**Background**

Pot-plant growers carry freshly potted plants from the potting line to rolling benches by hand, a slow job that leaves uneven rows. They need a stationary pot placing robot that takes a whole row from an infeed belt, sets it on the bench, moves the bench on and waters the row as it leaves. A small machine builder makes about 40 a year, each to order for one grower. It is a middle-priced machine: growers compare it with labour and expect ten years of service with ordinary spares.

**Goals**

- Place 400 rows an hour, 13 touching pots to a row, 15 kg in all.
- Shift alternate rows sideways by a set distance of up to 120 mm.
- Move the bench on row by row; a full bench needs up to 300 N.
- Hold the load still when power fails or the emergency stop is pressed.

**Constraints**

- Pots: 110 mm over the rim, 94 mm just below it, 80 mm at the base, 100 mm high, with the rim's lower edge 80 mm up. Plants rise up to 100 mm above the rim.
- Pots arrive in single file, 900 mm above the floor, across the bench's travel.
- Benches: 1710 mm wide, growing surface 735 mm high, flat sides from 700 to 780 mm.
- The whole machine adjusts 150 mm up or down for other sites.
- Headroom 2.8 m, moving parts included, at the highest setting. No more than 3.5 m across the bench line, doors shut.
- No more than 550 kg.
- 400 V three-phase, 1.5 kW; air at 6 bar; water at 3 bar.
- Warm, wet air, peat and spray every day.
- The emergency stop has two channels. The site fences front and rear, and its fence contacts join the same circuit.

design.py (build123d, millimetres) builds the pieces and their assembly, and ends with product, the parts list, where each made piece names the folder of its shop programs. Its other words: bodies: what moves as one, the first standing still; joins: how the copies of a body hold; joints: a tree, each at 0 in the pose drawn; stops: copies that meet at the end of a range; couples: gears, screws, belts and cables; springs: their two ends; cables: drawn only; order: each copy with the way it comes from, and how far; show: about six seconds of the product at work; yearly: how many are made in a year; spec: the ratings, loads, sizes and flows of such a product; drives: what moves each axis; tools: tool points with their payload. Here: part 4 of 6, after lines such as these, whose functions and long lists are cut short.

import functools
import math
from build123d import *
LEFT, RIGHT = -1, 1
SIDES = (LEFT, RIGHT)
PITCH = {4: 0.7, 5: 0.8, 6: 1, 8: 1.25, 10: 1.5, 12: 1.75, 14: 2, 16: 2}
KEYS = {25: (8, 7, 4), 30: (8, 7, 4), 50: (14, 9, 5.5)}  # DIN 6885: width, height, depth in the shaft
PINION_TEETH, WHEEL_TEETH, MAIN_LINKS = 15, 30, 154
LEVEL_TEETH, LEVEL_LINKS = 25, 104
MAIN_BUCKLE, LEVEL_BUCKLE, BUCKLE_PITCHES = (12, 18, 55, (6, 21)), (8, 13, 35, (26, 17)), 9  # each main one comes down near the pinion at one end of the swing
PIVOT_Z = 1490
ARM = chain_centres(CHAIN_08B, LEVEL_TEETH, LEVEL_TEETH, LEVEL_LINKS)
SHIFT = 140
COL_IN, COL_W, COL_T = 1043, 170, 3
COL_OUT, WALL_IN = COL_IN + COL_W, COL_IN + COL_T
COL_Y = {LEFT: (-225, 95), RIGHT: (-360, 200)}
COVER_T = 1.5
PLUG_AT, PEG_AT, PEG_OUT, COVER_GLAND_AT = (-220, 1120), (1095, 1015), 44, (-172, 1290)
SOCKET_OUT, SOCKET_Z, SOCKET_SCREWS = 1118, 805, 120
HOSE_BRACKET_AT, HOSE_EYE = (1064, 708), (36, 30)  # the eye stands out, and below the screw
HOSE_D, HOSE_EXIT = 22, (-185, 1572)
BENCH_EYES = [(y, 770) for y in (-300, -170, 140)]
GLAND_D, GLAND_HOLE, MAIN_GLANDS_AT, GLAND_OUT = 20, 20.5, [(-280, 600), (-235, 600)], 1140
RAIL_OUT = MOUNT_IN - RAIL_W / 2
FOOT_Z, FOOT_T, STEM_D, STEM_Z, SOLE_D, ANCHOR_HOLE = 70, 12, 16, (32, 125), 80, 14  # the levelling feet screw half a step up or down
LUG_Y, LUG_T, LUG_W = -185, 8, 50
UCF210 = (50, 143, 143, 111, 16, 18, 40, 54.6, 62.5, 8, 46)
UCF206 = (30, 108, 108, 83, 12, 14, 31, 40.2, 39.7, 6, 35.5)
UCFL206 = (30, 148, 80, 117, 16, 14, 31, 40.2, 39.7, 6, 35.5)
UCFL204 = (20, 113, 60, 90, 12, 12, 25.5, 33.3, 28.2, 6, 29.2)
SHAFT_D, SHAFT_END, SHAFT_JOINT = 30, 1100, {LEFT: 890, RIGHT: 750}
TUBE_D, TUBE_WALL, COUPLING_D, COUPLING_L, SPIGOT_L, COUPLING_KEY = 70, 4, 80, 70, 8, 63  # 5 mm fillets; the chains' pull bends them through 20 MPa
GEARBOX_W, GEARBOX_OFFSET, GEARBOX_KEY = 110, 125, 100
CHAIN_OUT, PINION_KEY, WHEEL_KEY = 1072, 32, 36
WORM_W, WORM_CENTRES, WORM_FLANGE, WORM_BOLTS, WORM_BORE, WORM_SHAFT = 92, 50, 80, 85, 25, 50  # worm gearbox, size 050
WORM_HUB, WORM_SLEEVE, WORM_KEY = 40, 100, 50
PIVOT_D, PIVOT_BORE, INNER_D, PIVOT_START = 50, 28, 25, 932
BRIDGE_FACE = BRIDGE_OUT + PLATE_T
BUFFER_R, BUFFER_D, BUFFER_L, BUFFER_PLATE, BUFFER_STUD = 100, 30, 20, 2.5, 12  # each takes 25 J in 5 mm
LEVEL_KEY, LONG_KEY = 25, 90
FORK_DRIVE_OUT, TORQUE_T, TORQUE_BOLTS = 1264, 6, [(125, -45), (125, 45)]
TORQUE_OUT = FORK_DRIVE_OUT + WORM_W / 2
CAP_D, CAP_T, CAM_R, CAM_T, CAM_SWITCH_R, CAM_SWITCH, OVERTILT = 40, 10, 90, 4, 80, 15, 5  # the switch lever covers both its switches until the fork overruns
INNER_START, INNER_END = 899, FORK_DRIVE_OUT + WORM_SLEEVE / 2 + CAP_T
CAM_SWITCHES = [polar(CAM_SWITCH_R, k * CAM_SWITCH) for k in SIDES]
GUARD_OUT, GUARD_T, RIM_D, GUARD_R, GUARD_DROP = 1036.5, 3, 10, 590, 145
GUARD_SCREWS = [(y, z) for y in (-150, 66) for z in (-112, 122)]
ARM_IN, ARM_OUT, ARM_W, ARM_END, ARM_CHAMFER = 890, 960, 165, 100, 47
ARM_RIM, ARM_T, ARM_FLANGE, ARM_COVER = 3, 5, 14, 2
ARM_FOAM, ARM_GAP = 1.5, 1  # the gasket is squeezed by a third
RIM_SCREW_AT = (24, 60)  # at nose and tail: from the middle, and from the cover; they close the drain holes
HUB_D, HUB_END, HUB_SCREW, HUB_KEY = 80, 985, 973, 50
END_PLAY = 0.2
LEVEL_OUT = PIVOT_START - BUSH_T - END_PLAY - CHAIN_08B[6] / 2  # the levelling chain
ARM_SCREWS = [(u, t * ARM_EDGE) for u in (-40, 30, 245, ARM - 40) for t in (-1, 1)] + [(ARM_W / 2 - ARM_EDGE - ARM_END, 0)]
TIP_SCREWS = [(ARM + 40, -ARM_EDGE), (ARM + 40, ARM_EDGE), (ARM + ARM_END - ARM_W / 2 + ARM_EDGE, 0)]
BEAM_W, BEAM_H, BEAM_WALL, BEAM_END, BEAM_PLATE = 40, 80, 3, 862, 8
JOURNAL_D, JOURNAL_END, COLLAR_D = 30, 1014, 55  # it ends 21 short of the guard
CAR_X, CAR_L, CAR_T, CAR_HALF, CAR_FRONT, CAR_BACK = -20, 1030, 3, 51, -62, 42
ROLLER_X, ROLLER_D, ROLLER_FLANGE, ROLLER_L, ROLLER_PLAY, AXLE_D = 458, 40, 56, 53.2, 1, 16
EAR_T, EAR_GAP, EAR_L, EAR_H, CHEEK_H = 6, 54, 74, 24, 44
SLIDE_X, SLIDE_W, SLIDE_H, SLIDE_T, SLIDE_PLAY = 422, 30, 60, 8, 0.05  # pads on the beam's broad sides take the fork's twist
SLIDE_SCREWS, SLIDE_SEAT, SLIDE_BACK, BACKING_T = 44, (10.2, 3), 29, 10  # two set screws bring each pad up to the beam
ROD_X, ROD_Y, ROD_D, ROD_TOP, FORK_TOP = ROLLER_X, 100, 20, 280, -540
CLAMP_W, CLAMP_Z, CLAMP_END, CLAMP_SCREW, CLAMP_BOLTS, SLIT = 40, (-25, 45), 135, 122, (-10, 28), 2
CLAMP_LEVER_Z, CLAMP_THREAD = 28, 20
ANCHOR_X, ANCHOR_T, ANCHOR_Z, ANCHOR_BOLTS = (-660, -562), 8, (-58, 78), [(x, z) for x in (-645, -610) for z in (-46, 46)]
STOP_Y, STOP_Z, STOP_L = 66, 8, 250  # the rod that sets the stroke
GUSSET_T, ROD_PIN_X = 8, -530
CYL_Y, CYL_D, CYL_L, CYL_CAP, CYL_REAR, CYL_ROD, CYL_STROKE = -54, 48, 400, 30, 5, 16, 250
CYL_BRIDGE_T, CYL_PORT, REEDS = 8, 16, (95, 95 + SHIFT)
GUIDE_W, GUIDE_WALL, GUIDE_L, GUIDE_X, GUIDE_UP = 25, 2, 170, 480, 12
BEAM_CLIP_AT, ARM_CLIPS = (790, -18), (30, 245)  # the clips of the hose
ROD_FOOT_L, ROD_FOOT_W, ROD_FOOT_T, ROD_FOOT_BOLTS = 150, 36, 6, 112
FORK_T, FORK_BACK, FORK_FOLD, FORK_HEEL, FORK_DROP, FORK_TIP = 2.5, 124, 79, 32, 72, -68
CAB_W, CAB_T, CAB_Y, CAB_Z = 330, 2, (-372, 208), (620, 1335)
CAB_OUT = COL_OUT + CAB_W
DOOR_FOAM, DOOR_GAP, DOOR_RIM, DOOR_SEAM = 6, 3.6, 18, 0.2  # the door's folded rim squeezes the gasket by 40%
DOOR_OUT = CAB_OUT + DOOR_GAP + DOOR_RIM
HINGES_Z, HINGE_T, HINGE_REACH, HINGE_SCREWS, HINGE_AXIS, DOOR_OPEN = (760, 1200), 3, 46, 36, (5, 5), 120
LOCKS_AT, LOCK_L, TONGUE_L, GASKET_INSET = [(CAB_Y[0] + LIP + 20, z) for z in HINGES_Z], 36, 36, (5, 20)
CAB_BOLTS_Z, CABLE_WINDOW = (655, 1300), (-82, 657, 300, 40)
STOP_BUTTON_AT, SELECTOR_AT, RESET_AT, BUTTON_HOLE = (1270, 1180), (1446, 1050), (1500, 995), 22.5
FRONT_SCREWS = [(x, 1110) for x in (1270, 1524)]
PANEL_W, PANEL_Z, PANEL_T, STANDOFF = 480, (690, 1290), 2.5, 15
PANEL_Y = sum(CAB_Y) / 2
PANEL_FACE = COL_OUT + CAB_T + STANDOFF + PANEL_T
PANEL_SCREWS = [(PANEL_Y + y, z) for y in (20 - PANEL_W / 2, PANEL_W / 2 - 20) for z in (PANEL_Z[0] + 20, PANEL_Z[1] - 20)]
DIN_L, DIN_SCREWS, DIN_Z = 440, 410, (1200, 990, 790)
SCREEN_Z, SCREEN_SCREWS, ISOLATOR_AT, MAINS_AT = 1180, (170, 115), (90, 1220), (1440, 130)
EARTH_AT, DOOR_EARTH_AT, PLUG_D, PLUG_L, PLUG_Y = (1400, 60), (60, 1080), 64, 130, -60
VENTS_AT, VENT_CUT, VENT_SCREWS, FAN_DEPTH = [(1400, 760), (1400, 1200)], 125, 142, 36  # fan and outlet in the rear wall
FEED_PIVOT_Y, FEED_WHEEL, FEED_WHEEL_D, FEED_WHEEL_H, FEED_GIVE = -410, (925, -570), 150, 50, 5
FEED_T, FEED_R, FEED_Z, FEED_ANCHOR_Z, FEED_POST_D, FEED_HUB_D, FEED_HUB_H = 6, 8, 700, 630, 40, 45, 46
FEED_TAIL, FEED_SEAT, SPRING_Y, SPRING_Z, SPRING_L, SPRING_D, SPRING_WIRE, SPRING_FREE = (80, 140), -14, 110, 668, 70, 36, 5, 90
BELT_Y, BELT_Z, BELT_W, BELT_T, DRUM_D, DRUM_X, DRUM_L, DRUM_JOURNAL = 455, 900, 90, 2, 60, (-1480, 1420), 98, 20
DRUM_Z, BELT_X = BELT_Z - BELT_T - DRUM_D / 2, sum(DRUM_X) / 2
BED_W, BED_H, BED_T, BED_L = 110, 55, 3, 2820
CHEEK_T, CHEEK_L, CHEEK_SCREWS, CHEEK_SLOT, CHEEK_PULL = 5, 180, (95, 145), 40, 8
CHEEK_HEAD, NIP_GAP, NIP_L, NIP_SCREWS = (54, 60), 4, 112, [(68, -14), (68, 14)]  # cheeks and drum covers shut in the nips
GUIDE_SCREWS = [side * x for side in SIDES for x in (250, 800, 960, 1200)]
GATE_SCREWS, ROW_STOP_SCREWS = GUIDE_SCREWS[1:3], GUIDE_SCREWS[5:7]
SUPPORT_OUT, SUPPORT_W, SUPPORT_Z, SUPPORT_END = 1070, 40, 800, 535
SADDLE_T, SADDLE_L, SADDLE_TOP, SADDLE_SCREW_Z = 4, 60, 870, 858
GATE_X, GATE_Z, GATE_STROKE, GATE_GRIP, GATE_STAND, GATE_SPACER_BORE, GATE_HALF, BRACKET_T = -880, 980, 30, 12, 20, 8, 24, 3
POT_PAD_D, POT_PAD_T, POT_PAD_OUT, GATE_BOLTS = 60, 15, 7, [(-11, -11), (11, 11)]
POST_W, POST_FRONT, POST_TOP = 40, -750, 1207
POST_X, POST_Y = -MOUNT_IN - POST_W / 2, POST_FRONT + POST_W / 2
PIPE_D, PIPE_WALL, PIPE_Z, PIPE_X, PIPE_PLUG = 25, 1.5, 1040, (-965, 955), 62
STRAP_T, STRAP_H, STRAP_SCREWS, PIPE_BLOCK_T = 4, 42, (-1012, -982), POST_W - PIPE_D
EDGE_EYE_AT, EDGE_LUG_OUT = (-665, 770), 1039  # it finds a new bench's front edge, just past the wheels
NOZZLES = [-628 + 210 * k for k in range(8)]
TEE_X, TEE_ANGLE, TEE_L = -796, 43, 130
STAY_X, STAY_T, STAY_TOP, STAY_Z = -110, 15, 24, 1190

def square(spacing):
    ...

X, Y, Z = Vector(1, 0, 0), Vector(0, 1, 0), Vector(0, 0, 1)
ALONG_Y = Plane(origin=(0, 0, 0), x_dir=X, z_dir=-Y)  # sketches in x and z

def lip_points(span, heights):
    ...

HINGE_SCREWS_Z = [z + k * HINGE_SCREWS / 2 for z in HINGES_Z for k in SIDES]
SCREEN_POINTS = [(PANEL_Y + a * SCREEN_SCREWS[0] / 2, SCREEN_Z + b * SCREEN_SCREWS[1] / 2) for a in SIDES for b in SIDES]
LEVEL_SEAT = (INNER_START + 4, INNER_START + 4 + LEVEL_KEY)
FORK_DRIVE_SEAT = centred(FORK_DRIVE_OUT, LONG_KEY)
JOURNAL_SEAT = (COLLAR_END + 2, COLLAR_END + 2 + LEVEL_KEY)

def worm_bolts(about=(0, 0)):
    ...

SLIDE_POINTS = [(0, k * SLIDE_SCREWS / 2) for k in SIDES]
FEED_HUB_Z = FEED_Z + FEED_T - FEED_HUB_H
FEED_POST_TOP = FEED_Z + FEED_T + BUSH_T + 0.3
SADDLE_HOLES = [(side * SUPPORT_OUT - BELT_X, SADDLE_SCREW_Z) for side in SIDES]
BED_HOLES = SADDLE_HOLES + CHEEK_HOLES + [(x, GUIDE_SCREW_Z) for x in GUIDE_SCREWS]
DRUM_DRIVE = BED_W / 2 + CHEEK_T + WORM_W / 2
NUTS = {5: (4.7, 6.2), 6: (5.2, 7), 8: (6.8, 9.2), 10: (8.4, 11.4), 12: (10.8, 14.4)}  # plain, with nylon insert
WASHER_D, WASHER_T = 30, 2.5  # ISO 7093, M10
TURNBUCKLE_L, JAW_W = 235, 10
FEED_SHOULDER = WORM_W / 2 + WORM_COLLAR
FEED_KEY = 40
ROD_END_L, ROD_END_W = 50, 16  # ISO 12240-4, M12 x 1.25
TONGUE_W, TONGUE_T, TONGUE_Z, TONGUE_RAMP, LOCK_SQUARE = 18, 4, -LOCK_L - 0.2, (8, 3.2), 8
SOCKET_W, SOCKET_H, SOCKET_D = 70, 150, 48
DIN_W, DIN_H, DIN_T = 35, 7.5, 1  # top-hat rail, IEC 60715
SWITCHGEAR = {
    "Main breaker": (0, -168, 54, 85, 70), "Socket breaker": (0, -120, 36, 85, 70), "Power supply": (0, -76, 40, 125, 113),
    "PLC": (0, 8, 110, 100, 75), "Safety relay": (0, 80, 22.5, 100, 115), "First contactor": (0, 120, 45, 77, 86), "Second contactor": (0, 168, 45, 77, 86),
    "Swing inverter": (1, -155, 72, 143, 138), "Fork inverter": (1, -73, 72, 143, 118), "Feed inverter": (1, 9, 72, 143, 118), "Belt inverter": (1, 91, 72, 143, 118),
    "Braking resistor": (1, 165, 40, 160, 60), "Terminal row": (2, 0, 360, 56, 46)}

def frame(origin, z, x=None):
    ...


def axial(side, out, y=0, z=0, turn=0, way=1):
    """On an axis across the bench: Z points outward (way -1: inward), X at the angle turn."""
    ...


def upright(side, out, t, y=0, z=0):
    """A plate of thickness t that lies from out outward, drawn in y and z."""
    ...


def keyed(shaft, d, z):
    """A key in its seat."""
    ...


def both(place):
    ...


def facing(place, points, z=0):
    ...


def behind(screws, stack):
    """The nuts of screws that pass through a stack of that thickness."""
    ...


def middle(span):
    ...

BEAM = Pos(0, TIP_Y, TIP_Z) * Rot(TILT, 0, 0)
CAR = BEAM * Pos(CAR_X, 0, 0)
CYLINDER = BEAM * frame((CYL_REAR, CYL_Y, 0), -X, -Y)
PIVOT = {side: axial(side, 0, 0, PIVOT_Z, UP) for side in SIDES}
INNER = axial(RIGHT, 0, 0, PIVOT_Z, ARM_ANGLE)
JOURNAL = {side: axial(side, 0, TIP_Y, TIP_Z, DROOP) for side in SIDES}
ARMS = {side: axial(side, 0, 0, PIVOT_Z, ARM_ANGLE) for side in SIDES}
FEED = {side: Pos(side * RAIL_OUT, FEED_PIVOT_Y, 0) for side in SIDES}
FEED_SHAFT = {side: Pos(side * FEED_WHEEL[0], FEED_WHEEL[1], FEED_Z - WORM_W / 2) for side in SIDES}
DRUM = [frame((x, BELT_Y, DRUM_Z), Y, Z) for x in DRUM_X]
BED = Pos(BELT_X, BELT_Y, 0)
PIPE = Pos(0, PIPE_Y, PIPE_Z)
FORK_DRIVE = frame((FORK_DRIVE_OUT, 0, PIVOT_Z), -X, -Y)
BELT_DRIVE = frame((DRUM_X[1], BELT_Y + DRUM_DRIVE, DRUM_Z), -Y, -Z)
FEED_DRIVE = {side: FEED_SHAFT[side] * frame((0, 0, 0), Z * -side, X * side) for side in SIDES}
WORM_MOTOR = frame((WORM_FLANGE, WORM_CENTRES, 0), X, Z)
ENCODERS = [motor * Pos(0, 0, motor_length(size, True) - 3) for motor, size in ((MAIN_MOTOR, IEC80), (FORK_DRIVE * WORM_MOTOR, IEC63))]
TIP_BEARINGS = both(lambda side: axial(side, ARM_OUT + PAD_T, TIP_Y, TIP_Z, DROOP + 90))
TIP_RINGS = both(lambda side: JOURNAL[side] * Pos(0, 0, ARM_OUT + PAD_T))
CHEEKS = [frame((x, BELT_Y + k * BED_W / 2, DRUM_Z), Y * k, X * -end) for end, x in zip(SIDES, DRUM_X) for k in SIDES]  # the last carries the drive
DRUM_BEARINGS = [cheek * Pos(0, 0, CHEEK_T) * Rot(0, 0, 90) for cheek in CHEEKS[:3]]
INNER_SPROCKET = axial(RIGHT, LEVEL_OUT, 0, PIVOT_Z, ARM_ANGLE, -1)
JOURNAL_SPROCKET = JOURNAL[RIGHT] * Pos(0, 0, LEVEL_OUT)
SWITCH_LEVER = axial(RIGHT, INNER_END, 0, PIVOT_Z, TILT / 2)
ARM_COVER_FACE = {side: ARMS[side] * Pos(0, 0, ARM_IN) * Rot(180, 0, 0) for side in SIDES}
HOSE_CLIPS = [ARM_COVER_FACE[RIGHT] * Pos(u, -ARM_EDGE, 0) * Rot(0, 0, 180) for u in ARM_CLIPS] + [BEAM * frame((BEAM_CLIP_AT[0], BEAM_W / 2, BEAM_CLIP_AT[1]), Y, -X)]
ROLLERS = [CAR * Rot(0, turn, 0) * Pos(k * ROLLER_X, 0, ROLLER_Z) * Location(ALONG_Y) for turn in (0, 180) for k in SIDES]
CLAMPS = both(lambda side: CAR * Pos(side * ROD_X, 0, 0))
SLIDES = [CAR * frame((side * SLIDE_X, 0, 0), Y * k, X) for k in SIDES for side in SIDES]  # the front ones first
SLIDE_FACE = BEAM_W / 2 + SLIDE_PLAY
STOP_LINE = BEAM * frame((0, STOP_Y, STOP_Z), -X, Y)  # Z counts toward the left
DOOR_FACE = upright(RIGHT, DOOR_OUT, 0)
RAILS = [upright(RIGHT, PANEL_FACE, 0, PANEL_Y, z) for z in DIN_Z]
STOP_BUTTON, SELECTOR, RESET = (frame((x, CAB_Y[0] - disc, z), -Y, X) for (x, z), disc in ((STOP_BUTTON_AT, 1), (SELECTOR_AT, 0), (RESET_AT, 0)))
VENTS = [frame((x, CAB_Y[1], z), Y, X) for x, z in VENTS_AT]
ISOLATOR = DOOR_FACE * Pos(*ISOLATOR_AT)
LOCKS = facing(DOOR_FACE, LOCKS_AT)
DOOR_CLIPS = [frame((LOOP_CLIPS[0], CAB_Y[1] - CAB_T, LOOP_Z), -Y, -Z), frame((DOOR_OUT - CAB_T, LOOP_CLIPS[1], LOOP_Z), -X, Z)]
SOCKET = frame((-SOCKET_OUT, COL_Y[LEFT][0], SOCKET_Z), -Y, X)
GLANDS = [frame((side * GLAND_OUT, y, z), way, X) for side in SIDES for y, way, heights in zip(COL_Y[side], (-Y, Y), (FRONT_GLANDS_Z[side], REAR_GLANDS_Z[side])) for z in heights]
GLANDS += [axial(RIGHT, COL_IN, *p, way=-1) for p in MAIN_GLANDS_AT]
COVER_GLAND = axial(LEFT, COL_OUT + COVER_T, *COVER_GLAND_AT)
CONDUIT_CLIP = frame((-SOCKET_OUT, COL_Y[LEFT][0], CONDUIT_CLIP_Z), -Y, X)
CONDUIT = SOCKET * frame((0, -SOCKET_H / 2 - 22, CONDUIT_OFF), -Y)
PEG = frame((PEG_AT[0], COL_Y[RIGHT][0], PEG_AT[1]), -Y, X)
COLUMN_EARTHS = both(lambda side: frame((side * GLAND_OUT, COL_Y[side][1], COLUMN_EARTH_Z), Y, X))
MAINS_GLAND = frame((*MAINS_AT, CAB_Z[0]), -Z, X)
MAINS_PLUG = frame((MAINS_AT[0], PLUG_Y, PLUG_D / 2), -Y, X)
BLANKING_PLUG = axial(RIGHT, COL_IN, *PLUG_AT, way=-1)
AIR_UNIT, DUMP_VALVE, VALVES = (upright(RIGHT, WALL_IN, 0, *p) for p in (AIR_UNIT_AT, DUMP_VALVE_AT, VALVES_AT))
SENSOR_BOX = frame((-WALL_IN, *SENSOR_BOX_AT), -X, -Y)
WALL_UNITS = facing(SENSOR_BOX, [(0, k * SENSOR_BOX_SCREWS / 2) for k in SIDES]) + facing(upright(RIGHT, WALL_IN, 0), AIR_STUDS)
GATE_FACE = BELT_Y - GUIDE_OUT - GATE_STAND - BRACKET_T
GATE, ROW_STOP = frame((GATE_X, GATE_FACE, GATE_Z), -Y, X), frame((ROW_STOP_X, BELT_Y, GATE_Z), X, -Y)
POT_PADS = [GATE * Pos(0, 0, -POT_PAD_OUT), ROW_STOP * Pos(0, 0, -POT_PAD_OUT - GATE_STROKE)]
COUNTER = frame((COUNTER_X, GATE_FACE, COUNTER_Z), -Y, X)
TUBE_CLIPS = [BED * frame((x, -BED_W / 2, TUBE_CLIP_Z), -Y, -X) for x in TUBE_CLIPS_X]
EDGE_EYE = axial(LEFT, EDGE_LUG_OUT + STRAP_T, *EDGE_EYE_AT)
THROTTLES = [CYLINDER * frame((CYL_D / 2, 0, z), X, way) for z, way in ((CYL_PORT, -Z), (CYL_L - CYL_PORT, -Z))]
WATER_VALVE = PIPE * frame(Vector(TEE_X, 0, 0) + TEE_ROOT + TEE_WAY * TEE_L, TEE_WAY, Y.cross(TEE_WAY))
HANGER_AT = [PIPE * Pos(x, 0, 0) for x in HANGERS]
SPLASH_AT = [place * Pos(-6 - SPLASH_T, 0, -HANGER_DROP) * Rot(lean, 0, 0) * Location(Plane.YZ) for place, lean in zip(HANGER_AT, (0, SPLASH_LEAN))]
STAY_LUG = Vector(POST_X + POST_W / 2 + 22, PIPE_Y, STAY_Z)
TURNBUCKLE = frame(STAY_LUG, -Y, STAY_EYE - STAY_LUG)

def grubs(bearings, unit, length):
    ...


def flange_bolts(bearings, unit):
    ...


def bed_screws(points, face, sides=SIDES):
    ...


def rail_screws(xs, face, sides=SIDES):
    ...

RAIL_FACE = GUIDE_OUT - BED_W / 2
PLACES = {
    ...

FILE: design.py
    "Lever cap": [INNER * Pos(0, 0, INNER_END - CAP_T)],
    "Switch lever": [SWITCH_LEVER],
    "End washer": [SWITCH_LEVER * Pos(0, 0, CAM_T)],
    "End bolt": [SWITCH_LEVER * Pos(0, 0, CAM_T + WASHER_T)],
    # Fork drive
    "Inner shaft": [INNER],
    "Long key": [keyed(INNER, INNER_D, middle(FORK_DRIVE_SEAT))],
    "Level key": [keyed(INNER, INNER_D, middle(LEVEL_SEAT)), keyed(JOURNAL[RIGHT], JOURNAL_D, middle(JOURNAL_SEAT))],
    "Inner sprocket": [INNER_SPROCKET],
    "Journal sprocket": [JOURNAL_SPROCKET],
    "Inner bush": [INNER_SPROCKET],
    "Journal bush": [JOURNAL_SPROCKET],
    "Levelling chain": [ARMS[RIGHT] * Pos(0, 0, LEVEL_OUT)],
    "Fork gearbox": [FORK_DRIVE],
    "Fork motor": [FORK_DRIVE * WORM_MOTOR],
    "Fork encoder": ENCODERS[1:],
    "Fork output": [INNER * Pos(0, 0, FORK_DRIVE_OUT)],
    "Torque plate": [upright(RIGHT, TORQUE_OUT, TORQUE_T, 0, PIVOT_Z)],
    "Fork gearbox screw": facing(upright(RIGHT, TORQUE_OUT, TORQUE_T, 0, PIVOT_Z), worm_bolts(), TORQUE_T),
    "Torque spacer": facing(upright(RIGHT, BRIDGE_FACE, 0, 0, PIVOT_Z), TORQUE_BOLTS),
    "Torque plate bolt": facing(upright(RIGHT, TORQUE_OUT, TORQUE_T, 0, PIVOT_Z), TORQUE_BOLTS, TORQUE_T),
    "Swivel switch": [axial(RIGHT, TORQUE_OUT, y, PIVOT_Z + z, way=-1) for y, z in CAM_SWITCHES],
    # Guards
    "Guard sheet": both(lambda side: upright(side, GUARD_OUT - GUARD_T / 2, GUARD_T, 0, PIVOT_Z)),
    "Guard rim": both(lambda side: upright(side, GUARD_OUT, 0, 0, PIVOT_Z)),
    "Guard spacer": [axial(side, GUARD_OUT + GUARD_T / 2, y, PIVOT_Z + z) for side in SIDES for y, z in GUARD_SCREWS],
    "Guard screw": [axial(side, GUARD_OUT - GUARD_T / 2, y, PIVOT_Z + z, way=-1) for side in SIDES for y, z in GUARD_SCREWS],
    # Arms
    "Arm plate": both(lambda side: ARMS[side] * Pos(0, 0, ARM_OUT - ARM_T)),
    "Arm rim": [ARMS[side] * Pos(ARM / 2, 0, ARM_IN) * Rot(0, 0, turn) for side in SIDES for turn in (0, 180)],
    "Rim screw": [ARMS[side] * frame((ARM / 2 + k * (ARM / 2 + ARM_END), j * RIM_SCREW_AT[0], ARM_IN + RIM_SCREW_AT[1]), X * k) for side in SIDES for k in SIDES for j in SIDES],
    "Arm flange": both(lambda side: ARMS[side] * Pos(0, 0, ARM_IN + ARM_COVER + ARM_GAP)),
    "Arm gasket": both(lambda side: ARMS[side] * Pos(0, 0, ARM_IN + ARM_COVER + ARM_GAP - ARM_FOAM)),
    "Arm cover": both(lambda side: ARMS[side] * Pos(0, 0, ARM_IN)),
    "Tip cover": both(lambda side: ARMS[side] * Pos(0, 0, ARM_IN)),
    "Arm cover screw": [ARM_COVER_FACE[side] * Pos(u, t, int(side == RIGHT and t < 0 and u in ARM_CLIPS)) for side in SIDES for u, t in ARM_SCREWS + TIP_SCREWS],
    "Arm seal": both(lambda side: JOURNAL[side] * Pos(0, 0, ARM_IN)),
    "Hose clip": HOSE_CLIPS,
    "Clip screw": [HOSE_CLIPS[-1] * Pos(0, 0, 1)],
    "Arm hub": both(PIVOT.get),
    "Bearing pad": both(lambda side: ARMS[side] * Pos(ARM, 0, ARM_OUT)),
    "Tip bearing": TIP_BEARINGS,
    "Tip bearing ring": TIP_RINGS,
    "Tip grub screw": grubs(TIP_RINGS, UCFL206, 10 - KEYS[JOURNAL_D][2]),
    "Tip bearing bolt": flange_bolts(TIP_BEARINGS, UCFL206),
    # Beam
    "Beam": [BEAM],
    "Beam plate": both(lambda side: BEAM * axial(side, BEAM_END)),
    "Journal": both(JOURNAL.get),
    "Anchor plate": [BEAM * Pos(0, -BEAM_W / 2, 0) * Location(ALONG_Y)],
    "Anchor gusset": [BEAM * Pos(0, 0, -ROD_END_W / 2 - GUSSET_T)],
    "Stop plate": [BEAM],
    "Anchor bolt": [BEAM * frame((x, BEAM_W / 2 + ANCHOR_T, z), Y, X) for x, z in ANCHOR_BOLTS],
    "Piston rod": [BEAM * frame((ROD_PIN_X + ROD_END_L, CYL_Y, 0), -X, Z)],
    "Rod end": [BEAM * frame((ROD_PIN_X, CYL_Y, 0), -X, Z)],
    "Rod end bolt": [BEAM * Pos(ROD_PIN_X, CYL_Y, ROD_END_W / 2)],
    "Rod end nut": [BEAM * frame((ROD_PIN_X, CYL_Y, -ROD_END_W / 2 - GUSSET_T), -Z)],
    # Carriage and fork
    "Carriage": [CAR],
    "Roller ear": [place * Pos(0, 0, z) for place in ROLLERS for z in (EAR_GAP / 2, -EAR_GAP / 2 - EAR_T)],
    "Roller cheek": [CAR * frame((side * ROLLER_X + x, 0, CAR_HALF), X, Y) for side in SIDES for x in (-EAR_L / 2 - CAR_T, EAR_L / 2)],
    "Roller": ROLLERS,
    "Roller axle": [place * Pos(0, 0, -EAR_GAP / 2) for place in ROLLERS],
    "Roller bolt": [place * Pos(0, 0, EAR_GAP / 2 + EAR_T) for place in ROLLERS],
    "Roller nut": behind(ROLLERS, EAR_GAP / 2 + EAR_T),
    "Pad bridge": [place * Pos(0, 0, SLIDE_BACK) for place in SLIDES[:2]],
    "Pad plate": [place * Pos(0, 0, SLIDE_BACK) for place in SLIDES[2:]],
    "Slide pad": [place * Pos(0, 0, SLIDE_FACE) for place in SLIDES],
    "Slide screw": [p for place in SLIDES for p in facing(place, SLIDE_POINTS, SLIDE_FACE + SLIDE_T - SLIDE_SEAT[1] + 25)],
    "Slide nut": [p for place, wall in zip(SLIDES, (0, 0, CAR_T, CAR_T)) for p in facing(place, SLIDE_POINTS, SLIDE_BACK + BACKING_T + wall)],
    "Cylinder bridge": [BEAM * frame((CYL_REAR, 0, 0), X, Y)],
    "Guide bridge": [BEAM * frame((GUIDE_X, 0, 0), X, Y)],
    "Hose guide": [BEAM * Pos(GUIDE_X + CYL_BRIDGE_T, CYL_Y, GUIDE_UP)],
    "Guide liner": [BEAM * frame((GUIDE_X + CYL_BRIDGE_T + GUIDE_L, CYL_Y, GUIDE_UP), X, Y)],
    "Cylinder body": [CYLINDER],
    "Cylinder barrel": [CYLINDER],
    "Reed switch": [CYLINDER * Pos(0, 0, z) for z in REEDS],
    "Cylinder bolt": [BEAM * frame((CYL_REAR + CYL_BRIDGE_T, CYL_Y, 0), X, Z)],
    "Throttle": THROTTLES,
    "Rod clamp": CLAMPS,
    "Clamp bolt": [place * frame((0, CAR_BACK - CAR_T, z), -Y, X) for place in CLAMPS for z in CLAMP_BOLTS],
    "Clamping lever": [place * frame((-CLAMP_W / 2, CLAMP_SCREW, CLAMP_LEVER_Z), -X, way) for place, way in zip(CLAMPS, (Y, -Z))],
    "Stop rod": [STOP_LINE * Pos(0, 0, ROD_X - CAR_X + STOP_L)],
    "Stop lock nut": [STOP_LINE * Pos(0, 0, ROD_X - CAR_X + CLAMP_W / 2)],
    "Stop nut": [STOP_LINE * Pos(0, 0, -ANCHOR_X[1] - NUTS[10][0]), STOP_LINE * Pos(0, 0, ANCHOR_T + SHIFT - ANCHOR_X[1])],
    "Stop jam nut": [STOP_LINE * Pos(0, 0, -ANCHOR_X[1] - 2 * NUTS[10][0]), STOP_LINE * Pos(0, 0, ANCHOR_T + SHIFT - ANCHOR_X[1] + NUTS[10][0])],
    "Hanger rod": [place * Pos(0, ROD_Y, 0) for place in CLAMPS],
    "Rod foot": [place * Pos(0, ROD_Y, FORK_TOP) for place in CLAMPS],
    "Fork": [CAR],
    "Fork screw": [place * Pos(k * ROD_FOOT_BOLTS / 2, ROD_Y, FORK_TOP + ROD_FOOT_T) for place in CLAMPS for k in SIDES],
    "Fork nut": [place * frame((k * ROD_FOOT_BOLTS / 2, ROD_Y, FORK_TOP - FORK_T), -Z) for place in CLAMPS for k in SIDES],
    # Bench feed
    "Feed post": both(FEED.get),
    "Left feed anchor": [FEED[LEFT]],
    "Right feed anchor": [FEED[RIGHT]],
    "Left feed arm": [FEED[LEFT]],
    "Right feed arm": [FEED[RIGHT]],
    "Feed hub": both(lambda side: FEED[side] * Pos(0, 0, FEED_HUB_Z)),
    "Feed bush": [FEED[side] * frame((0, 0, z), way) for side in SIDES for z, way in ((FEED_HUB_Z, -Z), (FEED_HUB_Z + FEED_HUB_H, Z))],

    "Post washer": both(lambda side: FEED[side] * Pos(0, 0, FEED_POST_TOP)),
    "Post end bolt": both(lambda side: FEED[side] * Pos(0, 0, FEED_POST_TOP + WASHER_T)),
    "Feed gearbox": both(FEED_DRIVE.get),
    "Feed motor": both(lambda side: FEED_DRIVE[side] * WORM_MOTOR),
    "Feed output": both(FEED_SHAFT.get),
    "Feed gearbox screw": [p for side in SIDES for p in facing(FEED_SHAFT[side], worm_bolts(), WORM_W / 2 + FEED_T)],
    "Feed key": both(lambda side: keyed(FEED_SHAFT[side], WORM_BORE, FEED_SHOULDER + WORM_SHAFT / 2)),
    "Feed wheel": both(lambda side: FEED_SHAFT[side] * Pos(0, 0, FEED_SHOULDER)),
    "Feed tyre": both(lambda side: FEED_SHAFT[side] * Pos(0, 0, FEED_SHOULDER)),
    "Wheel washer": both(lambda side: FEED_SHAFT[side] * Pos(0, 0, FEED_SHOULDER + FEED_WHEEL_H)),
    "Wheel bolt": both(lambda side: FEED_SHAFT[side] * Pos(0, 0, FEED_SHOULDER + FEED_WHEEL_H + WASHER_T)),
    "Feed spring": both(lambda side: axial(side, RAIL_OUT + FEED_SEAT, FEED_PIVOT_Y + SPRING_Y, SPRING_Z, way=-1)),
    "Spring sleeve": both(lambda side: axial(side, RAIL_OUT + FEED_SEAT, FEED_PIVOT_Y + SPRING_Y, SPRING_Z, way=-1)),
    "Spring bolt": both(lambda side: axial(side, RAIL_OUT + FEED_SEAT - SPRING_L - FEED_T, FEED_PIVOT_Y + SPRING_Y, SPRING_Z, way=-1)),
    "Spring nut": both(lambda side: axial(side, RAIL_OUT + FEED_SEAT + FEED_T, FEED_PIVOT_Y + SPRING_Y, SPRING_Z)),
    # Infeed belt
    "Belt bed": [BED],
    "Guide rail": [BED, BED * Rot(0, 0, 180)],
    "Guide spacer": rail_screws(GUIDE_SCREWS, 0),
    "Guide screw": [p for k, taken in zip(SIDES, (GATE_SCREWS + ROW_STOP_SCREWS, GATE_SCREWS)) for p in rail_screws([x for x in GUIDE_SCREWS if x not in taken], RAIL_FACE, [k])],
    "Bracket screw": rail_screws(ROW_STOP_SCREWS, RAIL_FACE + BRACKET_T, [-1]) + rail_screws(GATE_SCREWS, RAIL_FACE + BRACKET_T, [1]),
    "Gate spacer": rail_screws(GATE_SCREWS, RAIL_FACE, [-1]),
    "Gate bracket screw": rail_screws(GATE_SCREWS, RAIL_FACE + GATE_STAND + BRACKET_T, [-1]),
    "Tube clip": TUBE_CLIPS,
    "Tube clip screw": [place * Pos(0, 0, 1) for place in TUBE_CLIPS],
    "Tube clip nut": behind(TUBE_CLIPS, BED_T),
    "Saddle screw": bed_screws(SADDLE_HOLES, SADDLE_T),
    "Bed nut": behind(bed_screws(BED_HOLES, 0), BED_T),
    "Bearing cheek": CHEEKS[:3],
    "Drive cheek": CHEEKS[3:],
    "Cheek screw": [p for cheek in CHEEKS for p in facing(cheek, [(x, 0) for x in CHEEK_SCREWS], CHEEK_T)],
    "Drum cover": [frame((x, BELT_Y, DRUM_Z), Z, X * -end) for end, x in zip(SIDES, DRUM_X)],
    "Drum cover screw": [p for cheek in CHEEKS for p in facing(cheek, NIP_SCREWS, CHEEK_T + COVER_T)],
    "Drum bearing": DRUM_BEARINGS,
    "Drum bearing ring": [place * Rot(0, 0, 90) for place in DRUM_BEARINGS],
    "Drum grub screw": grubs([place * Rot(0, 0, 90) for place in DRUM_BEARINGS], UCFL204, 6),
    "Drum bearing bolt": behind(flange_bolts(DRUM_BEARINGS, UCFL204), UCFL204[5] + CHEEK_T),  # low round heads inside the cheeks, where the pots pass
    "Drum bearing nut": flange_bolts(DRUM_BEARINGS, UCFL204),
    "Idle drum": DRUM[:1],
    "Drive drum": DRUM[1:],
    "Drum key": [keyed(DRUM[1], WORM_BORE, DRUM_DRIVE)],
    "Belt gearbox": [BELT_DRIVE],
    "Belt motor": [BELT_DRIVE * WORM_MOTOR],
    "Belt output": [DRUM[1] * Pos(0, 0, DRUM_DRIVE)],
    "Belt gearbox screw": facing(BELT_DRIVE, worm_bolts(), WORM_W / 2 + CHEEK_T),
    "Belt": [BED * Pos(0, 0, DRUM_Z)],
    "Gate bracket": [Pos(0, GATE_FACE + BRACKET_T, 0) * Location(ALONG_Y)],
    "Gate anvil": [Pos(0, BELT_Y, 0)],
    "Gate cylinder": [GATE],
    "Gate rod": [GATE],
    "Gate screw": [screw for place in (GATE, ROW_STOP) for screw in behind(facing(place, GATE_BOLTS), BRACKET_T)],
    "Pot counter": [COUNTER],
    "Row stop": [Pos(0, BELT_Y, 0)],
    "Row stop cylinder": [ROW_STOP],
    "Row stop rod": [ROW_STOP * Pos(0, 0, -GATE_STROKE)],
    "Pot pad": POT_PADS,
    "Pad facing": POT_PADS,
    # Spray bar
    "Spray post": [Pos(POST_X, POST_Y, 0)],
    "Tube plug": [Pos(POST_X, POST_Y, POST_TOP)] + both(lambda side: frame((side * SUPPORT_OUT, SUPPORT_END, SUPPORT_Z), Y, X)),
    "Pipe strap": [Pos(0, 0, PIPE_Z)],
    "Pipe block": [Pos(0, POST_FRONT + POST_W, PIPE_Z) * Location(ALONG_Y)],
    "Eye lug": [upright(LEFT, EDGE_LUG_OUT, STRAP_T, *EDGE_EYE_AT)],
    "Edge eye": [EDGE_EYE],
    "Strap screw": [frame((x, POST_FRONT - STRAP_T, PIPE_Z), -Y) for x in STRAP_SCREWS],
    "Stay lug": [Pos(STAY_LUG + Y * STRAP_T / 2) * Location(ALONG_Y)],
    "Spray pipe": [PIPE],
    "Pipe plug": [PIPE * frame((PIPE_X[0], 0, 0), X, -Y)],
    "Pipe cap": [PIPE * frame((PIPE_X[1], 0, 0), -X)],
    "Saddle tee": [PIPE * Pos(TEE_X, 0, 0)],
    "Water valve": [WATER_VALVE],
    "Nozzle": [PIPE * Pos(x, 0, 0) for x in NOZZLES],
    "Nozzle cap": [PIPE * Pos(x, 0, 0) for x in NOZZLES],
    "Pipe hanger": HANGER_AT,
    "Near splash plate": SPLASH_AT[:1],
    "Far splash plate": SPLASH_AT[1:],
    "Splash screw": [place * Rot(180, 0, 0) for place in SPLASH_AT],
    "Stay clamp": [PIPE * frame((STAY_X - STAY_T / 2, 0, 0), X, Y)],
    "Eye bolt": [PIPE * Pos(STAY_X, 0, STAY_TOP)],
    "Turnbuckle": [TURNBUCKLE],
    "Jaw screw": [TURNBUCKLE * Pos(0, 0, JAW_W / 2)],
    "Jaw nut": [TURNBUCKLE * frame((0, 0, -JAW_W / 2), -Z)],
    "Hose bracket": [Pos(-HOSE_BRACKET_AT[0], COL_Y[LEFT][0], HOSE_BRACKET_AT[1])],
    "Hose bracket screw": [frame((-HOSE_BRACKET_AT[0], COL_Y[LEFT][0] - BRACKET_T, HOSE_BRACKET_AT[1]), -Y)],
    "Bracket grommet": [Pos(-HOSE_BRACKET_AT[0], COL_Y[LEFT][0] - HOSE_EYE[0], HOSE_BRACKET_AT[1] - HOSE_EYE[1] - BRACKET_T / 2)],
    # Fittings on the columns
    "Hose grommet": [axial(RIGHT, COL_IN, *HOSE_EXIT)],
    "Socket box": [SOCKET],
    "Socket lid": facing(SOCKET, [(0, k * SOCKET_H / 4) for k in SIDES], SOCKET_D),
    "Socket screw": [SOCKET * frame((0, k * SOCKET_SCREWS / 2, -COL_T), -Z) for k in SIDES],
    "Conduit": [CONDUIT],
    "Conduit clip": [CONDUIT_CLIP],
    "Conduit screw": [CONDUIT_CLIP * Pos(0, 0, 4)],
    "Conduit nut": behind([CONDUIT_CLIP], COL_T),
    "Peg": [PEG * Pos(0, 0, PEG_OUT)],
    "Peg nut": [PEG, *behind([PEG], COL_T)],
    "Cover gland": [COVER_GLAND],
    "Cover gland nut": behind([COVER_GLAND], COVER_T),
    "Sensor box": [SENSOR_BOX],
    "Air unit": [AIR_UNIT],
    "Dump valve": [DUMP_VALVE],
    "Valve block": [VALVES],
    "Wall stud": [place * Pos(0, 0, -COL_T) for place in WALL_UNITS],
    "Wall nut": [place * Pos(0, 0, 3) for place in WALL_UNITS],
    "Bench eye": [axial(RIGHT, COL_IN - 4, *p) for p in BENCH_EYES],  # screwed in and locked from the bench's side
    "Gland": GLANDS,
    "Blanking plug": [BLANKING_PLUG],
    "Gland nut": [place * frame((0, 0, -COL_T), -Z) for place in GLANDS + [BLANKING_PLUG]],
    # Cabinet
    "Cabinet": [Pos(COL_OUT, 0, 0)],
    "Cabinet top": [Pos(COL_OUT, PANEL_Y, CAB_Z[1] - CAB_T)],
    "Cabinet floor": [Pos(COL_OUT, PANEL_Y, CAB_Z[0] + CAB_T) * Rot(180, 0, 0)],
    "Cabinet bolt": [axial(RIGHT, COL_OUT + CAB_T, *p) for p in lip_points(COL_Y[RIGHT], CAB_BOLTS_Z)],
    "Cabinet nut": [axial(RIGHT, COL_OUT - COL_T, *p, way=-1) for p in lip_points(COL_Y[RIGHT], CAB_BOLTS_Z)],
    "Earth stud": [frame((*EARTH_AT, CAB_Z[0]), -Z), DOOR_FACE * Pos(*DOOR_EARTH_AT), *COLUMN_EARTHS],
    "Earth nut": [Pos(*EARTH_AT, CAB_Z[0] + CAB_T), DOOR_FACE * frame((*DOOR_EARTH_AT, -CAB_T), -Z), *behind(COLUMN_EARTHS, COL_T)],
    "Window grommet": [upright(RIGHT, COL_OUT, CAB_T, *CABLE_WINDOW[:2])],
    "Standoff": [axial(RIGHT, COL_OUT + CAB_T, *p) for p in PANEL_SCREWS],
    "Standoff nut": [axial(RIGHT, COL_OUT, *p, way=-1) for p in PANEL_SCREWS],
    "Gear panel": [upright(RIGHT, PANEL_FACE - PANEL_T, PANEL_T)],
    "Panel screw": [axial(RIGHT, PANEL_FACE, *p) for p in PANEL_SCREWS],
    "DIN rail": RAILS,
    "Rail screw": [p for rail in RAILS for p in facing(rail, [(k * DIN_SCREWS / 2, 0) for k in SIDES], DIN_T)],
    **{name: [RAILS[rail] * Pos(y, 0, 0)] for name, (rail, y, *_) in SWITCHGEAR.items()},
    "Mains plug": [MAINS_PLUG],
    "Mains gland": [MAINS_GLAND],
    "Mains gland nut": [MAINS_GLAND * frame((0, 0, -CAB_T), -Z)],
    "Stop disc": [STOP_BUTTON * Pos(0, 0, -1)],
    "Stop button": [STOP_BUTTON],
    "Stop head": [STOP_BUTTON],
    "Selector": [SELECTOR],
    "Selector knob": [SELECTOR],
    "Reset button": [RESET],
    "Reset cap": [RESET],
    "Button nut": [frame((x, CAB_Y[0] + CAB_T, z), Y) for x, z in (STOP_BUTTON_AT, SELECTOR_AT, RESET_AT)],
    "Front screw": [frame((x, CAB_Y[0], z), -Y) for x, z in FRONT_SCREWS],
    "Door gasket": [upright(RIGHT, CAB_OUT, DOOR_FOAM)],
    "Cabinet door": [DOOR_FACE * Pos(0, 0, -CAB_T)],
    "Door lock": LOCKS,
    "Lock insert": LOCKS,
    "Lock nut": behind(LOCKS, CAB_T),
    "Lock tongue": LOCKS,
    "Tongue screw": behind(LOCKS, TONGUE_T - TONGUE_Z),
    "Loop clip": DOOR_CLIPS,
    "Loop stud": [place * Pos(0, 0, -CAB_T) for place in DOOR_CLIPS],
    "Loop nut": [place * Pos(0, 0, 1) for place in DOOR_CLIPS],
    "Door hinge": [Pos(DOOR_OUT, CAB_Y[1], z) for z in HINGES_Z],
    "Hinge leaf": [Pos(DOOR_OUT, CAB_Y[1], z) for z in HINGES_Z],
    "Hinge screw": [frame((DOOR_OUT - HINGE_REACH, CAB_Y[1] + HINGE_T, z), Y) for z in HINGE_SCREWS_Z] + facing(DOOR_FACE, [(CAB_Y[1] - HINGE_REACH, z) for z in HINGE_SCREWS_Z], HINGE_T),
    "Filter fan": VENTS[:1],
    "Outlet filter": VENTS[1:],
    "Vent screw": [place * frame((*p, -CAB_T), -Z) for place in VENTS for p in square(VENT_SCREWS)],
    "Touch panel": [DOOR_FACE * Pos(PANEL_Y, SCREEN_Z, 0)],
    "Screen screw": [DOOR_FACE * frame((*p, -CAB_T), -Z) for p in SCREEN_POINTS],
    "Isolator": [ISOLATOR],
    "Isolator handle": [ISOLATOR],
    "Isolator nut": [ISOLATOR * frame((0, 0, -CAB_T), -Z)],
}
PLACES |= {  # self-clinching nuts in the thin walls
    "Slim cover nut": behind(PLACES["Slim cover screw"], COVER_T + COL_T),
    "Lower cover nut": behind(PLACES["Lower cover screw"], COVER_T + COL_T),
    "Hood nut": behind(PLACES["Hood screw"], COVER_T + COL_T),
    "Hose bracket nut": behind(PLACES["Hose bracket screw"], BRACKET_T + COL_T),
    "Rail nut": behind(PLACES["Rail screw"], DIN_T + PANEL_T),
    "Front nut": behind(PLACES["Front screw"], CAB_T),
    "Hinge nut": behind(PLACES["Hinge screw"], HINGE_T + CAB_T),
}


# What each piece is

STEEL, S355, DC01, C45, STAINLESS = "mild steel S235", "structural steel S355", "steel DC01", "steel C45", "stainless steel 304"
BLUE, GREY, WARM_GREY, DARK = "#161d42 paint", "#c9c5c4 paint", "#968a88 paint", "#2a2a30 paint"
GALVANISED, ZINC, BRIGHT, INOX = "galvanised steel", "zinc steel", "bright steel", "stainless steel"
MADE = {name: (material, finish) for material, finish, names in [
    (STEEL, GALVANISED, ["Side rail", "Cross member", "Leg sleeve", "Pinch pad", "Left mounting plate", "Right mounting plate", "Torque lug", "Leg", "Foot", "Feed post", "Left feed anchor", "Right feed anchor", "Spray post", "Pipe strap", "Pipe block", "Eye lug", "Stay lug"]),
    (STEEL, BLUE, ["Slim column", "Wide column", "Slim cap", "Wide cap", "Long support", "Short support", "Saddle"]),
    (DC01, BLUE, ["Louvred cover", "Lower cover", "Drive hood", "Cabinet", "Cabinet top", "Cabinet floor", "Cabinet door"]),
    (STEEL, ZINC, ["Bearing plate", "Left bridge", "Right bridge", "Bridge spacer", "Torque spacer", "Guard spacer", "Torque plate", "Stop lever", "Stop block", "Lever cap", "Switch lever", "Left feed arm", "Right feed arm", "Feed hub", "Spring sleeve", "Idle drum", "Drive drum"]),
    (C45, ZINC, ["Drive shaft", "Left stub", "Left pivot shaft", "Hollow pivot shaft", "Inner shaft"]),
    (S355, WARM_GREY, ["Guard sheet"]),
    (STEEL, WARM_GREY, ["Guard rim"]),
    (STEEL, GREY, ["Arm plate", "Arm rim", "Arm flange", "Arm hub", "Bearing pad", "Beam", "Beam plate", "Anchor plate", "Anchor gusset", "Stop plate", "Carriage", "Roller ear", "Roller cheek", "Pad bridge", "Pad plate", "Cylinder bridge", "Guide bridge", "Hose guide"]),
    (S355, GREY, ["Journal"]),
    (S355, BLUE, ["Cross shaft", "Shaft coupling"]),
    (DC01, GREY, ["Arm cover", "Tip cover"]),
    ("galvanised steel DX51D", GALVANISED, ["Gear panel", "Near splash plate", "Far splash plate"]),
    (STAINLESS, INOX, ["Roller axle", "Stay clamp", "Hanger rod", "Rod foot", "Fork", "Belt bed", "Guide rail", "Guide spacer", "Bearing cheek", "Drive cheek", "Drum cover", "Gate bracket", "Gate spacer", "Gate anvil", "Row stop", "Spray pipe", "Pipe plug", "Pipe cap", "Hose bracket"]),
    ("aluminium 6061-T6", "aluminium", ["Rod clamp"]),
    ("acetal (POM)", "black plastic", ["Roller", "Slide pad"]),
    ("foam", "black rubber", ["Arm gasket", "Door gasket"]),
    ("spring steel", ZINC, ["Feed spring"]),
] for name in names}

# Screws in tapped holes on the drives and the swinging parts go in with thread-locker. The anchor bolts take 8 N m only.
FASTENERS = {name: code for code, names in {
    "ISO4017 M6x12": ["Splash screw"],
    "ISO4017 M6x16": ["Cheek screw", "Saddle screw"],
    "ISO4017 M6x20": ["Jaw screw", "Earth stud"],
    "ISO4017 M8x16": ["Fork gearbox screw", "Cabinet bolt"],
    "ISO4017 M8x20": ["Clamp bolt", "Fork screw"],
    "ISO4017 M8x60": ["Anchor bolt"],
    "ISO4017 M10x20": ["Post end bolt", "Wheel bolt"],
    "ISO4017 M10x25": ["Shaft bearing bolt", "End bolt"],
    "ISO4017 M10x45": ["Block screw"],
    "ISO4017 M10x60": ["Peg"],
    "ISO4017 M10x100": ["Spring bolt"],
    "ISO4017 M10x120": ["Bridge bolt"],
    "ISO4017 M10x150": ["Block bolt"],
    "ISO4017 M10x160": ["Torque plate bolt"],
    "ISO4017 M12x16": ["Column bolt"],
    "ISO4017 M12x25": ["Torque bolt", "Cylinder bolt"],
    "ISO4017 M12x30": ["Pinch bolt"],
    "ISO4017 M12x40": ["Rod end bolt"],
    "ISO4017 M12x80": ["Leg bolt"],
    "ISO4017 M14x30": ["Tip bearing bolt"],
    "ISO4017 M14x35": ["Wall bearing bolt", "Bridge bearing bolt"],
    "ISO4762 M8x80": ["Roller bolt"],
    "ISO7380 M5x6": ["Rail screw", "Clip screw", "Rim screw", "Drum cover screw"],
    "ISO7380 M5x8": ["Hinge screw", "Tube clip screw", "Tongue screw", "Front screw"],
    "ISO7380 M5x10": ["Arm cover screw", "Conduit screw", "Socket screw", "Screen screw", "Vent screw", "Gate screw"],
    "ISO7380 M6x10": ["Slim cover screw", "Lower cover screw", "Hood screw", "Panel screw", "Hose bracket screw"],
    "ISO7380 M6x20": ["Guide screw", "Bracket screw"],
    "ISO7380 M6x40": ["Gate bracket screw"],
    "ISO7380 M8x16": ["Feed gearbox screw", "Belt gearbox screw"],
    "ISO7380 M8x20": ["Guard screw"],
    "ISO7380 M8x45": ["Strap screw"],
    "ISO7380 M10x30": ["Drum bearing bolt"],
    "ISO4026 M6x6": ["Shaft grub screw", "Drum grub screw"],
    "ISO4026 M6x10": ["Tip grub screw"],
    "ISO4026 M8x8": ["Wall grub screw", "Bridge grub screw"],
    "ISO4026 M8x12": ["Hub screw"],
    "ISO4026 M8x20": ["Coupling screw", "Lever screw"],
    "ISO4026 M10x25": ["Slide screw"],
    "ISO4032 M6": ["Standoff nut", "Earth nut"],
    "ISO4032 M10": ["Stop lock nut", "Stop nut", "Stop jam nut", "Spring nut", "Peg nut"],
    "ISO4032 M12": ["Pinch nut"],
    "ISO4035 M10": ["Slide nut"],
    "ISO4035 M16": ["Foot nut"],
    "ISO7040 M5": ["Wall nut", "Loop nut"],
    "ISO7040 M6": ["Jaw nut"],
    "ISO7040 M8": ["Roller nut", "Fork nut", "Cabinet nut"],
    "ISO7040 M10": ["Drum bearing nut"],
    "ISO7040 M12": ["Leg nut", "Rod end nut"],
    "CLINCH M5": ["Front nut", "Hinge nut", "Rail nut", "Tube clip nut", "Conduit nut"],
    "CLINCH M6": ["Bed nut", "Slim cover nut", "Lower cover nut", "Hood nut", "Hose bracket nut"],  # hardened stainless in the bed
    "STUD M5x15": ["Wall stud", "Loop stud"],
    "ROD M10x250": ["Stop rod"],
}.items() for name in names}


def thread(male, d, start, end, pitch=None):
    return {"male": male, "d": d, "pitch": pitch or PITCH[d], "from": list(start), "to": list(end)}


def axial_thread(male, d, start, end, pitch=None):
    return thread(male, d, (0, 0, start), (0, 0, end), pitch)


def unit(name, *parts):
    """The pieces of one bought unit: (piece, material, finish, grams, threads...)."""
    return {piece: {"bought": name, "material": material, "finish": finish, "grams": grams, **({"threads": threads} if threads else {})} for piece, material, finish, grams, *threads in parts}


def bearing_unit(piece, name, sizes, grams, finish="#24405e paint"):
    bore, ring, grub, place = sizes[0], *sizes[8:]
    return unit(f"flanged bearing unit {name}, shaft {bore}, lip seals", (piece, "cast iron", finish, grams[0]), (f"{piece} ring", "bearing steel 100Cr6", BRIGHT, grams[1], thread(False, grub, (ring / 2, 0, place), (bore / 2, 0, place))))


def key(piece, d, length):
    width, high, _ = KEYS[d]
    return unit(f"parallel key DIN6885 A {width} x {high} x {length}, steel C45", (piece, C45, BRIGHT, round(width * high * length * 0.0075)))


def sprocket(piece, bush, chain, teeth, size, bore, grams):
    return unit(f"sprocket {chain}, {teeth} teeth, clamped by taper bush {size}, bore {bore}", (piece, C45, "steel", grams[0]), (bush, "cast iron", "blackened steel", grams[1]))


def chain_set(piece, chain, links, buckle, grams):
    return unit(f"roller chain {chain}, simplex, {links} pitches long with two hexagon turnbuckles M{buckle[0]} on anchor bolts", (piece, "steel", "blackened steel", grams))


def pot_cylinder(piece, piston_rod):
    return unit(f"compact air cylinder 20 x {GATE_STROKE}, 63 N at 2 bar", (piece, "aluminium", "aluminium", 190, *(thread(False, 5, (*p, 0), (*p, 12)) for p in GATE_BOLTS)),
                (piston_rod, "stainless steel", INOX, 35, axial_thread(False, 6, -POT_PAD_OUT, 12 - POT_PAD_OUT)))


PLANNED_THREADS = {"Rod clamp": {"threads": [thread(False, 10, (-CLAMP_W / 2, STOP_Y, STOP_Z), (CLAMP_W / 2, STOP_Y, STOP_Z)), thread(False, 10, (0, CLAMP_SCREW, CLAMP_LEVER_Z), (CLAMP_W / 2, CLAMP_SCREW, CLAMP_LEVER_Z)),
                                             *(thread(False, 8, (0, CAR_BACK, z), (0, CAR_BACK + CLAMP_THREAD, z)) for z in CLAMP_BOLTS)]}}
WORM_THREADS = [thread(False, 8, (*p, k * WORM_W / 2), (*p, k * (WORM_W / 2 - 14))) for k in SIDES for p in worm_bolts()]
VENT_THREADS = [thread(False, 5, (*p, 0), (*p, 12)) for p in square(VENT_SCREWS)]
MOTOR_PAINT = "#5b6f86 paint"
GLAND_THREAD, BUTTON_THREAD = axial_thread(True, GLAND_D, 0, -10, 1.5), axial_thread(True, 22, 0, -16, 1.5)
SWITCHGEAR_SOLD = {
    "Main breaker": ("circuit breaker, 3 poles, C10 400 V", 360), "Socket breaker": ("residual current breaker with overload trip, B6 30 mA 230 V", 220),
    "Power supply": ("rail power supply 24 V 5 A", 600), "PLC": ("compact PLC 24 V, 24 inputs, 16 outputs, RS-485", 450), "Safety relay": ("two-channel safety relay 24 V with four safe outputs and manual reset", 190),
    "First contactor": ("contactor 4 kW 400 V, coil 24 V, mirror contact", 480), "Second contactor": ("contactor 4 kW 400 V, coil 24 V, mirror contact, second channel", 480),
    "Swing inverter": ("positioning inverter 400 V 0.75 kW 2.3 A with encoder input, brake chopper and brake relay", 1200), "Fork inverter": ("positioning inverter 400 V 0.37 kW 1.5 A with encoder input and brake relay", 900),
    "Feed inverter": ("inverter 400 V 0.55 kW 1.9 A for two motors", 1000), "Belt inverter": ("inverter 400 V 0.37 kW 1.5 A", 900),
    "Braking resistor": ("braking resistor 200 ohm 100 W in a rail housing", 450), "Terminal row": ("row of 64 two-tier rail terminals 2.5 mm2 with earth terminals and end clamps", 750)}

BOUGHT = {
    **unit("large washer ISO7093 M10, 30 x 2.5", *((piece, "steel", ZINC, 12) for piece in ("End washer", "Post washer", "Wheel washer"))),
    **unit("slotted spring pin ISO 8752 8 x 14", ("Column pin", "spring steel", "blackened steel", 3)),
    **unit("slotted spring pin ISO 8752 6 x 30", *((piece, "spring steel", "blackened steel", 4) for piece in ("Wall pin", "Bridge pin"))),
    **unit("levelling foot M16 x 93, base 80 with anchor lug, 1500 kg", ("Levelling foot", "steel", ZINC, 620, axial_thread(True, STEM_D, *STEM_Z))),
    **unit("male-female hexagon standoff M6 x 15 + 10", ("Standoff", "steel", ZINC, 10, axial_thread(True, 6, 0, -10), axial_thread(False, 6, STANDOFF, STANDOFF - 10))),
    **unit("adjustable clamping lever M10 x 40, lever 92 mm", ("Clamping lever", "zinc die casting", "black paint", 190, axial_thread(True, 10, 0, -CLAMP_W))),
    **unit("eye bolt M6, stainless", ("Eye bolt", STAINLESS, INOX, 16, axial_thread(True, 6, 0, -10))),
    **unit("turnbuckle M6, jaw and eye, stainless", ("Turnbuckle", STAINLESS, INOX, 110)),
    **key("Coupling key", SHAFT_D, COUPLING_KEY), **key("Gearbox key", SHAFT_D, GEARBOX_KEY), **key("Pinion key", SHAFT_D, PINION_KEY),
    **key("Hub key", PIVOT_D, HUB_KEY), **key("Wheel key", PIVOT_D, WHEEL_KEY), **key("Long key", INNER_D, LONG_KEY),
    **key("Level key", INNER_D, LEVEL_KEY), **key("Feed key", WORM_BORE, FEED_KEY), **key("Drum key", WORM_BORE, WORM_KEY),
    **bearing_unit("Shaft bearing", "UCF206", UCF206, (950, 150)), **bearing_unit("Wall bearing", "UCF210", UCF210, (2100, 350)), **bearing_unit("Bridge bearing", "UCF210", UCF210, (2100, 350)),
    **bearing_unit("Tip bearing", "UCFL206", UCFL206, (780, 150), DARK), **bearing_unit("Drum bearing", "UCFL204", UCFL204, (400, 70)),
    **unit("flanged sintered bronze bush 25 x 32 x 23.5, flange 39", *((piece, "sintered bronze", "bronze", 58) for piece in ("Pivot bush", "Feed bush"))),
    **sprocket("Pinion", "Pinion bush", "10B-1", PINION_TEETH, 1210, SHAFT_D, (330, 170)), **sprocket("Chain wheel", "Wheel bush", "10B-1", WHEEL_TEETH, 2012, PIVOT_D, (1450, 390)),
    **sprocket("Inner sprocket", "Inner bush", "08B-1", LEVEL_TEETH, 1610, INNER_D, (610, 350)), **sprocket("Journal sprocket", "Journal bush", "08B-1", LEVEL_TEETH, 1610, JOURNAL_D, (610, 310)),
    **chain_set("Main chain", "10B-1", MAIN_LINKS, MAIN_BUCKLE, 2530), **chain_set("Levelling chain", "08B-1", LEVEL_LINKS, LEVEL_BUCKLE, 960),
    **unit("polyurethane buffer 30 x 20, 90 Shore A, bonded on a steel plate with stud M8", ("Buffer", "polyurethane rubber", "black rubber", 15), ("Buffer stud", "steel", ZINC, 19, axial_thread(True, 8, 0, -BUFFER_STUD))),
    **unit("V-ring 55, NBR", ("Arm seal", "rubber NBR", "black rubber", 7)),
    **unit("rubber grommet for a 28 mm hole, 28 x 22, 3 mm panel", ("Hose grommet", "rubber EPDM", "black rubber", 3)),
    **unit("rubber grommet for a 25 mm hole, 25 x 19, 3 mm panel", ("Bracket grommet", "rubber EPDM", "black rubber", 2)),
    **unit("rubber grommet strip for a 2 mm panel, 650 long", ("Window grommet", "rubber EPDM", "black rubber", 16)),
    **unit("flanged snap-in insulating sleeve 20 x 17 x 181, nylon", ("Guide liner", "PA6", "black plastic", 18)),
    **unit(f"corner hinge 56 x 56, stainless, with a stop at {DOOR_OPEN} degrees", ("Door hinge", STAINLESS, INOX, 105), ("Hinge leaf", STAINLESS, INOX, 80)),
    **unit(f"quarter-turn cabinet lock M22 x {LOCK_L} with O-ring and detents, IP65", ("Door lock", "zinc die casting", "black paint", 72, axial_thread(True, 22, 0, -LOCK_L, 1.5)),
           ("Lock insert", "zinc die casting", "chrome", 33, axial_thread(False, 5, TONGUE_Z - TONGUE_T + 0.2, TONGUE_Z - TONGUE_T + 10))),
    **unit("cranked cam 36 for a quarter-turn lock, square 8", ("Lock tongue", "steel", ZINC, 28)),
    **unit("parallel-shaft gearbox 50:1, hollow shaft 30, with brake motor 400 V 0.75 kW 1400 rpm, brake 10 N m, absolute multi-turn encoder",
           ("Main gearbox", "cast iron", MOTOR_PAINT, 13500, thread(False, 12, (-LUG_Y, 0, -GEARBOX_W / 2), (-LUG_Y, 0, 22 - GEARBOX_W / 2))), ("Main motor", "aluminium", MOTOR_PAINT, 13000),
           ("Main encoder", "aluminium", DARK, 300), ("Main output", "steel", BRIGHT, 750)),
    **unit("helical worm gearbox 050, 180:1, hollow shaft 25, with brake motor 400 V 0.18 kW 1350 rpm, brake 4 N m, absolute multi-turn encoder",
           ("Fork gearbox", "aluminium", MOTOR_PAINT, 4400, *WORM_THREADS), ("Fork motor", "aluminium", MOTOR_PAINT, 5800), ("Fork encoder", "aluminium", DARK, 300), ("Fork output", "steel", BRIGHT, 580)),
    **unit("worm gearbox 050, 60:1, solid shaft 25, with motor 400 V 0.18 kW 1350 rpm, thermostat and pulse encoder",
           ("Feed gearbox", "aluminium", MOTOR_PAINT, 3000, *WORM_THREADS), ("Feed motor", "aluminium", MOTOR_PAINT, 4500), ("Feed output", "steel", BRIGHT, 1200, axial_thread(False, 10, FEED_SHOULDER + WORM_SHAFT - END_PLAY, FEED_SHOULDER + WORM_SHAFT - 22))),
    **unit("worm gearbox 050, 15:1, hollow shaft 25, with motor 400 V 0.18 kW 1350 rpm",
           ("Belt gearbox", "aluminium", MOTOR_PAINT, 3000, *WORM_THREADS), ("Belt motor", "aluminium", MOTOR_PAINT, 4300), ("Belt output", "steel", BRIGHT, 580)),
    **unit("drive wheel 150 x 50, rubber on cast iron, bore 25 with keyway", ("Feed wheel", "cast iron", DARK, 1700), ("Feed tyre", "rubber", "black rubber", 380)),
    **unit("accumulation belt 90 x 2, low-friction polyester face (friction 0.2), spliced endless", ("Belt", "fabric", "#27408f plastic", 1200)),
